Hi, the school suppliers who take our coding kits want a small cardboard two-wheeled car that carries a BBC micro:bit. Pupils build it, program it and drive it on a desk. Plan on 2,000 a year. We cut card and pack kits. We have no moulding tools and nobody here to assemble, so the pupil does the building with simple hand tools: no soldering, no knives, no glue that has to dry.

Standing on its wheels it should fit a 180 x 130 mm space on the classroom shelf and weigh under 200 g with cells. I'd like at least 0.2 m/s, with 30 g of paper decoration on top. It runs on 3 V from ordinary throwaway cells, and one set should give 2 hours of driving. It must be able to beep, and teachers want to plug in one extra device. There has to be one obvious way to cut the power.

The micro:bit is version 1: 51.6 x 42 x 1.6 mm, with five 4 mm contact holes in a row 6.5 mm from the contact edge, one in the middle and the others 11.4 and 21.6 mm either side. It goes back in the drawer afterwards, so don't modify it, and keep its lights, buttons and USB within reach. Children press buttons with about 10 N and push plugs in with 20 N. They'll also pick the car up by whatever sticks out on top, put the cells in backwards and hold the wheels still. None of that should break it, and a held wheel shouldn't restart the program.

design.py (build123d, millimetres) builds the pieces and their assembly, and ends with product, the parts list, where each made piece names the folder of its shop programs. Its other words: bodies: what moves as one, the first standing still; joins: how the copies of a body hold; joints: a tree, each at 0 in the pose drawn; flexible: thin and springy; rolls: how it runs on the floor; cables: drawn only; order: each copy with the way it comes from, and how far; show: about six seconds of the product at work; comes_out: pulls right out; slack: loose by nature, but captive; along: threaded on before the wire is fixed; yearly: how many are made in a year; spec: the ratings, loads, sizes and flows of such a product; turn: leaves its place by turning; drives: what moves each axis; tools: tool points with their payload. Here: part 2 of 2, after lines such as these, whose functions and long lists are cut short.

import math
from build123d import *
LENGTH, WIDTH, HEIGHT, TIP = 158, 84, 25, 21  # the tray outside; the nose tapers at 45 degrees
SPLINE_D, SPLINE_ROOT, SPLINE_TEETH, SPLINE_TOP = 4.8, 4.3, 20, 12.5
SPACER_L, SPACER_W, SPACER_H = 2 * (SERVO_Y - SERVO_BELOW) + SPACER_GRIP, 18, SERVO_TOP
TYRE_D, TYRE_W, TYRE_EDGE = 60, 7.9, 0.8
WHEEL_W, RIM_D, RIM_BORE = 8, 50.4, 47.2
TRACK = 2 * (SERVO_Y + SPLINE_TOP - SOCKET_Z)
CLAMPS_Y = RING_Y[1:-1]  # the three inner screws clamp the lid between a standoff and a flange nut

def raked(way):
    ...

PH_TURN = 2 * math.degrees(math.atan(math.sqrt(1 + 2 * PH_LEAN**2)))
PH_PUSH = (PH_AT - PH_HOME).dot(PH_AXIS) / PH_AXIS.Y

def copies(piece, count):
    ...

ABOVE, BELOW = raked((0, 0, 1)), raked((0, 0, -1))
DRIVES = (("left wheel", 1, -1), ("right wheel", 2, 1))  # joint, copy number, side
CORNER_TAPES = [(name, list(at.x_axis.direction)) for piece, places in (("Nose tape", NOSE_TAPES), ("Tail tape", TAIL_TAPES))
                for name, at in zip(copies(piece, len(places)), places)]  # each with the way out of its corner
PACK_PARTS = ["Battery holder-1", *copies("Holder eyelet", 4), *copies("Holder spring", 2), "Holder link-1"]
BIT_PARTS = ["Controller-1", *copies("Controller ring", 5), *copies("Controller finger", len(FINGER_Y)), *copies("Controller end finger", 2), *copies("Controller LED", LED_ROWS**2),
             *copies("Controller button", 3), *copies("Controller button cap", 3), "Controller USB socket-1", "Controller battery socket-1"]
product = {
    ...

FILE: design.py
    # The three plugs come crimped on their leads, and go through the lid's slot before the lid is pushed in; here each has a later step
    "order": [
        {"put": ["Tray-1"]},
        *[{"put": [tape], "from": out, "travel": 10} for tape, out in CORNER_TAPES],
        *[{"put": [f"Servo case-{n}", f"Servo output-{n}"], "path": [[0, -side * (SPLINE_TOP + 2), 0], [HEIGHT * v for v in ABOVE]]} for _, n, side in DRIVES],
        {"group": "spacer", "steps": [
            {"put": ["Spacer-1"]},
            {"put": ["Spacer tape-1"], "from": BELOW, "travel": 5},
            {"put": ["Servo tape-1"], "path": [[3 * v for v in BELOW], [SPACER_W * v for v in raked((1, 0, 0))]]}]},
        {"put": ["@spacer"], "from": ABOVE, "travel": HEIGHT},
        {"group": "pack", "steps": [{"put": PACK_PARTS}, {"put": copies("Cell", 2), "from": ABOVE, "travel": 15}, {"put": ["Holder tape-1"], "from": BELOW, "travel": 5}]},
        {"put": ["@pack"], "from": ABOVE, "travel": HEIGHT},
        *[step for _, n, side in DRIVES for step in (
            {"put": [f"Wheel-{n}", f"Tyre-{n}"], "from": [0, side, 0], "travel": 10},
            {"put": [f"Wheel screw-{n}"], "from": [0, side, 0], "travel": 12})],
        {"group": "lid", "steps": [
            {"put": ["Breakout-1"]},
            {"put": copies("Solder nut", 5), "from": ABOVE, "travel": 5},
            {"put": [*copies("Header", 3), "Buzzer-1", "Battery socket-1"], "from": BELOW, "travel": 6},
            {"put": BIT_PARTS, "from": ABOVE, "travel": 12},
            {"put": copies("Board screw", 5), "from": ABOVE, "travel": 22},
            {"put": copies("Standoff", len(CLAMPS_Y)), "from": BELOW, "travel": 12},
            {"put": ["Lid-1"], "from": BELOW, "travel": 10},
            {"put": copies("Board nut", len(CLAMPS_Y)), "from": BELOW, "travel": HEIGHT}]},
        {"put": ["@lid"], "from": ABOVE, "travel": HEIGHT},
        {"put": copies("Servo plug", 2), "from": [0, -1, 0], "travel": 15},
        {"put": ["Battery plug-1"], "from": ABOVE, "travel": 20},
    ],
    "show": [
        {"move": {"plug.turn": PH_TURN}, "seconds": 0.5},
        {"move": {"plug.slide": -PH_PUSH}, "seconds": 0.5},
        {"light": True, "seconds": 0.5},
        {"move": {"roll": 270}, "seconds": 2.25},
        {"move": {"roll": 0}, "seconds": 2.25},
    ],
    "spec": {
        "size": [LENGTH, TRACK + WHEEL_W, TYRE_D],
        "grams": 150,
        "volts": 3,
        "run_hours": 2,  # the converter draws alkaline AAA cells down to 0.9 V each: about 0.7 Ah at 0.35 A
        "loads": [{"on": "Controller button cap-2", "newtons": 10, "way": BELOW},  # a firm finger on button B
                  {"on": "Battery socket-1", "newtons": 20, "way": [0, -1, 0]},  # the plugs are pushed home
                  {"on": "Controller USB socket-1", "newtons": 20, "way": raked((-1, 0, 0))}],
    },
}
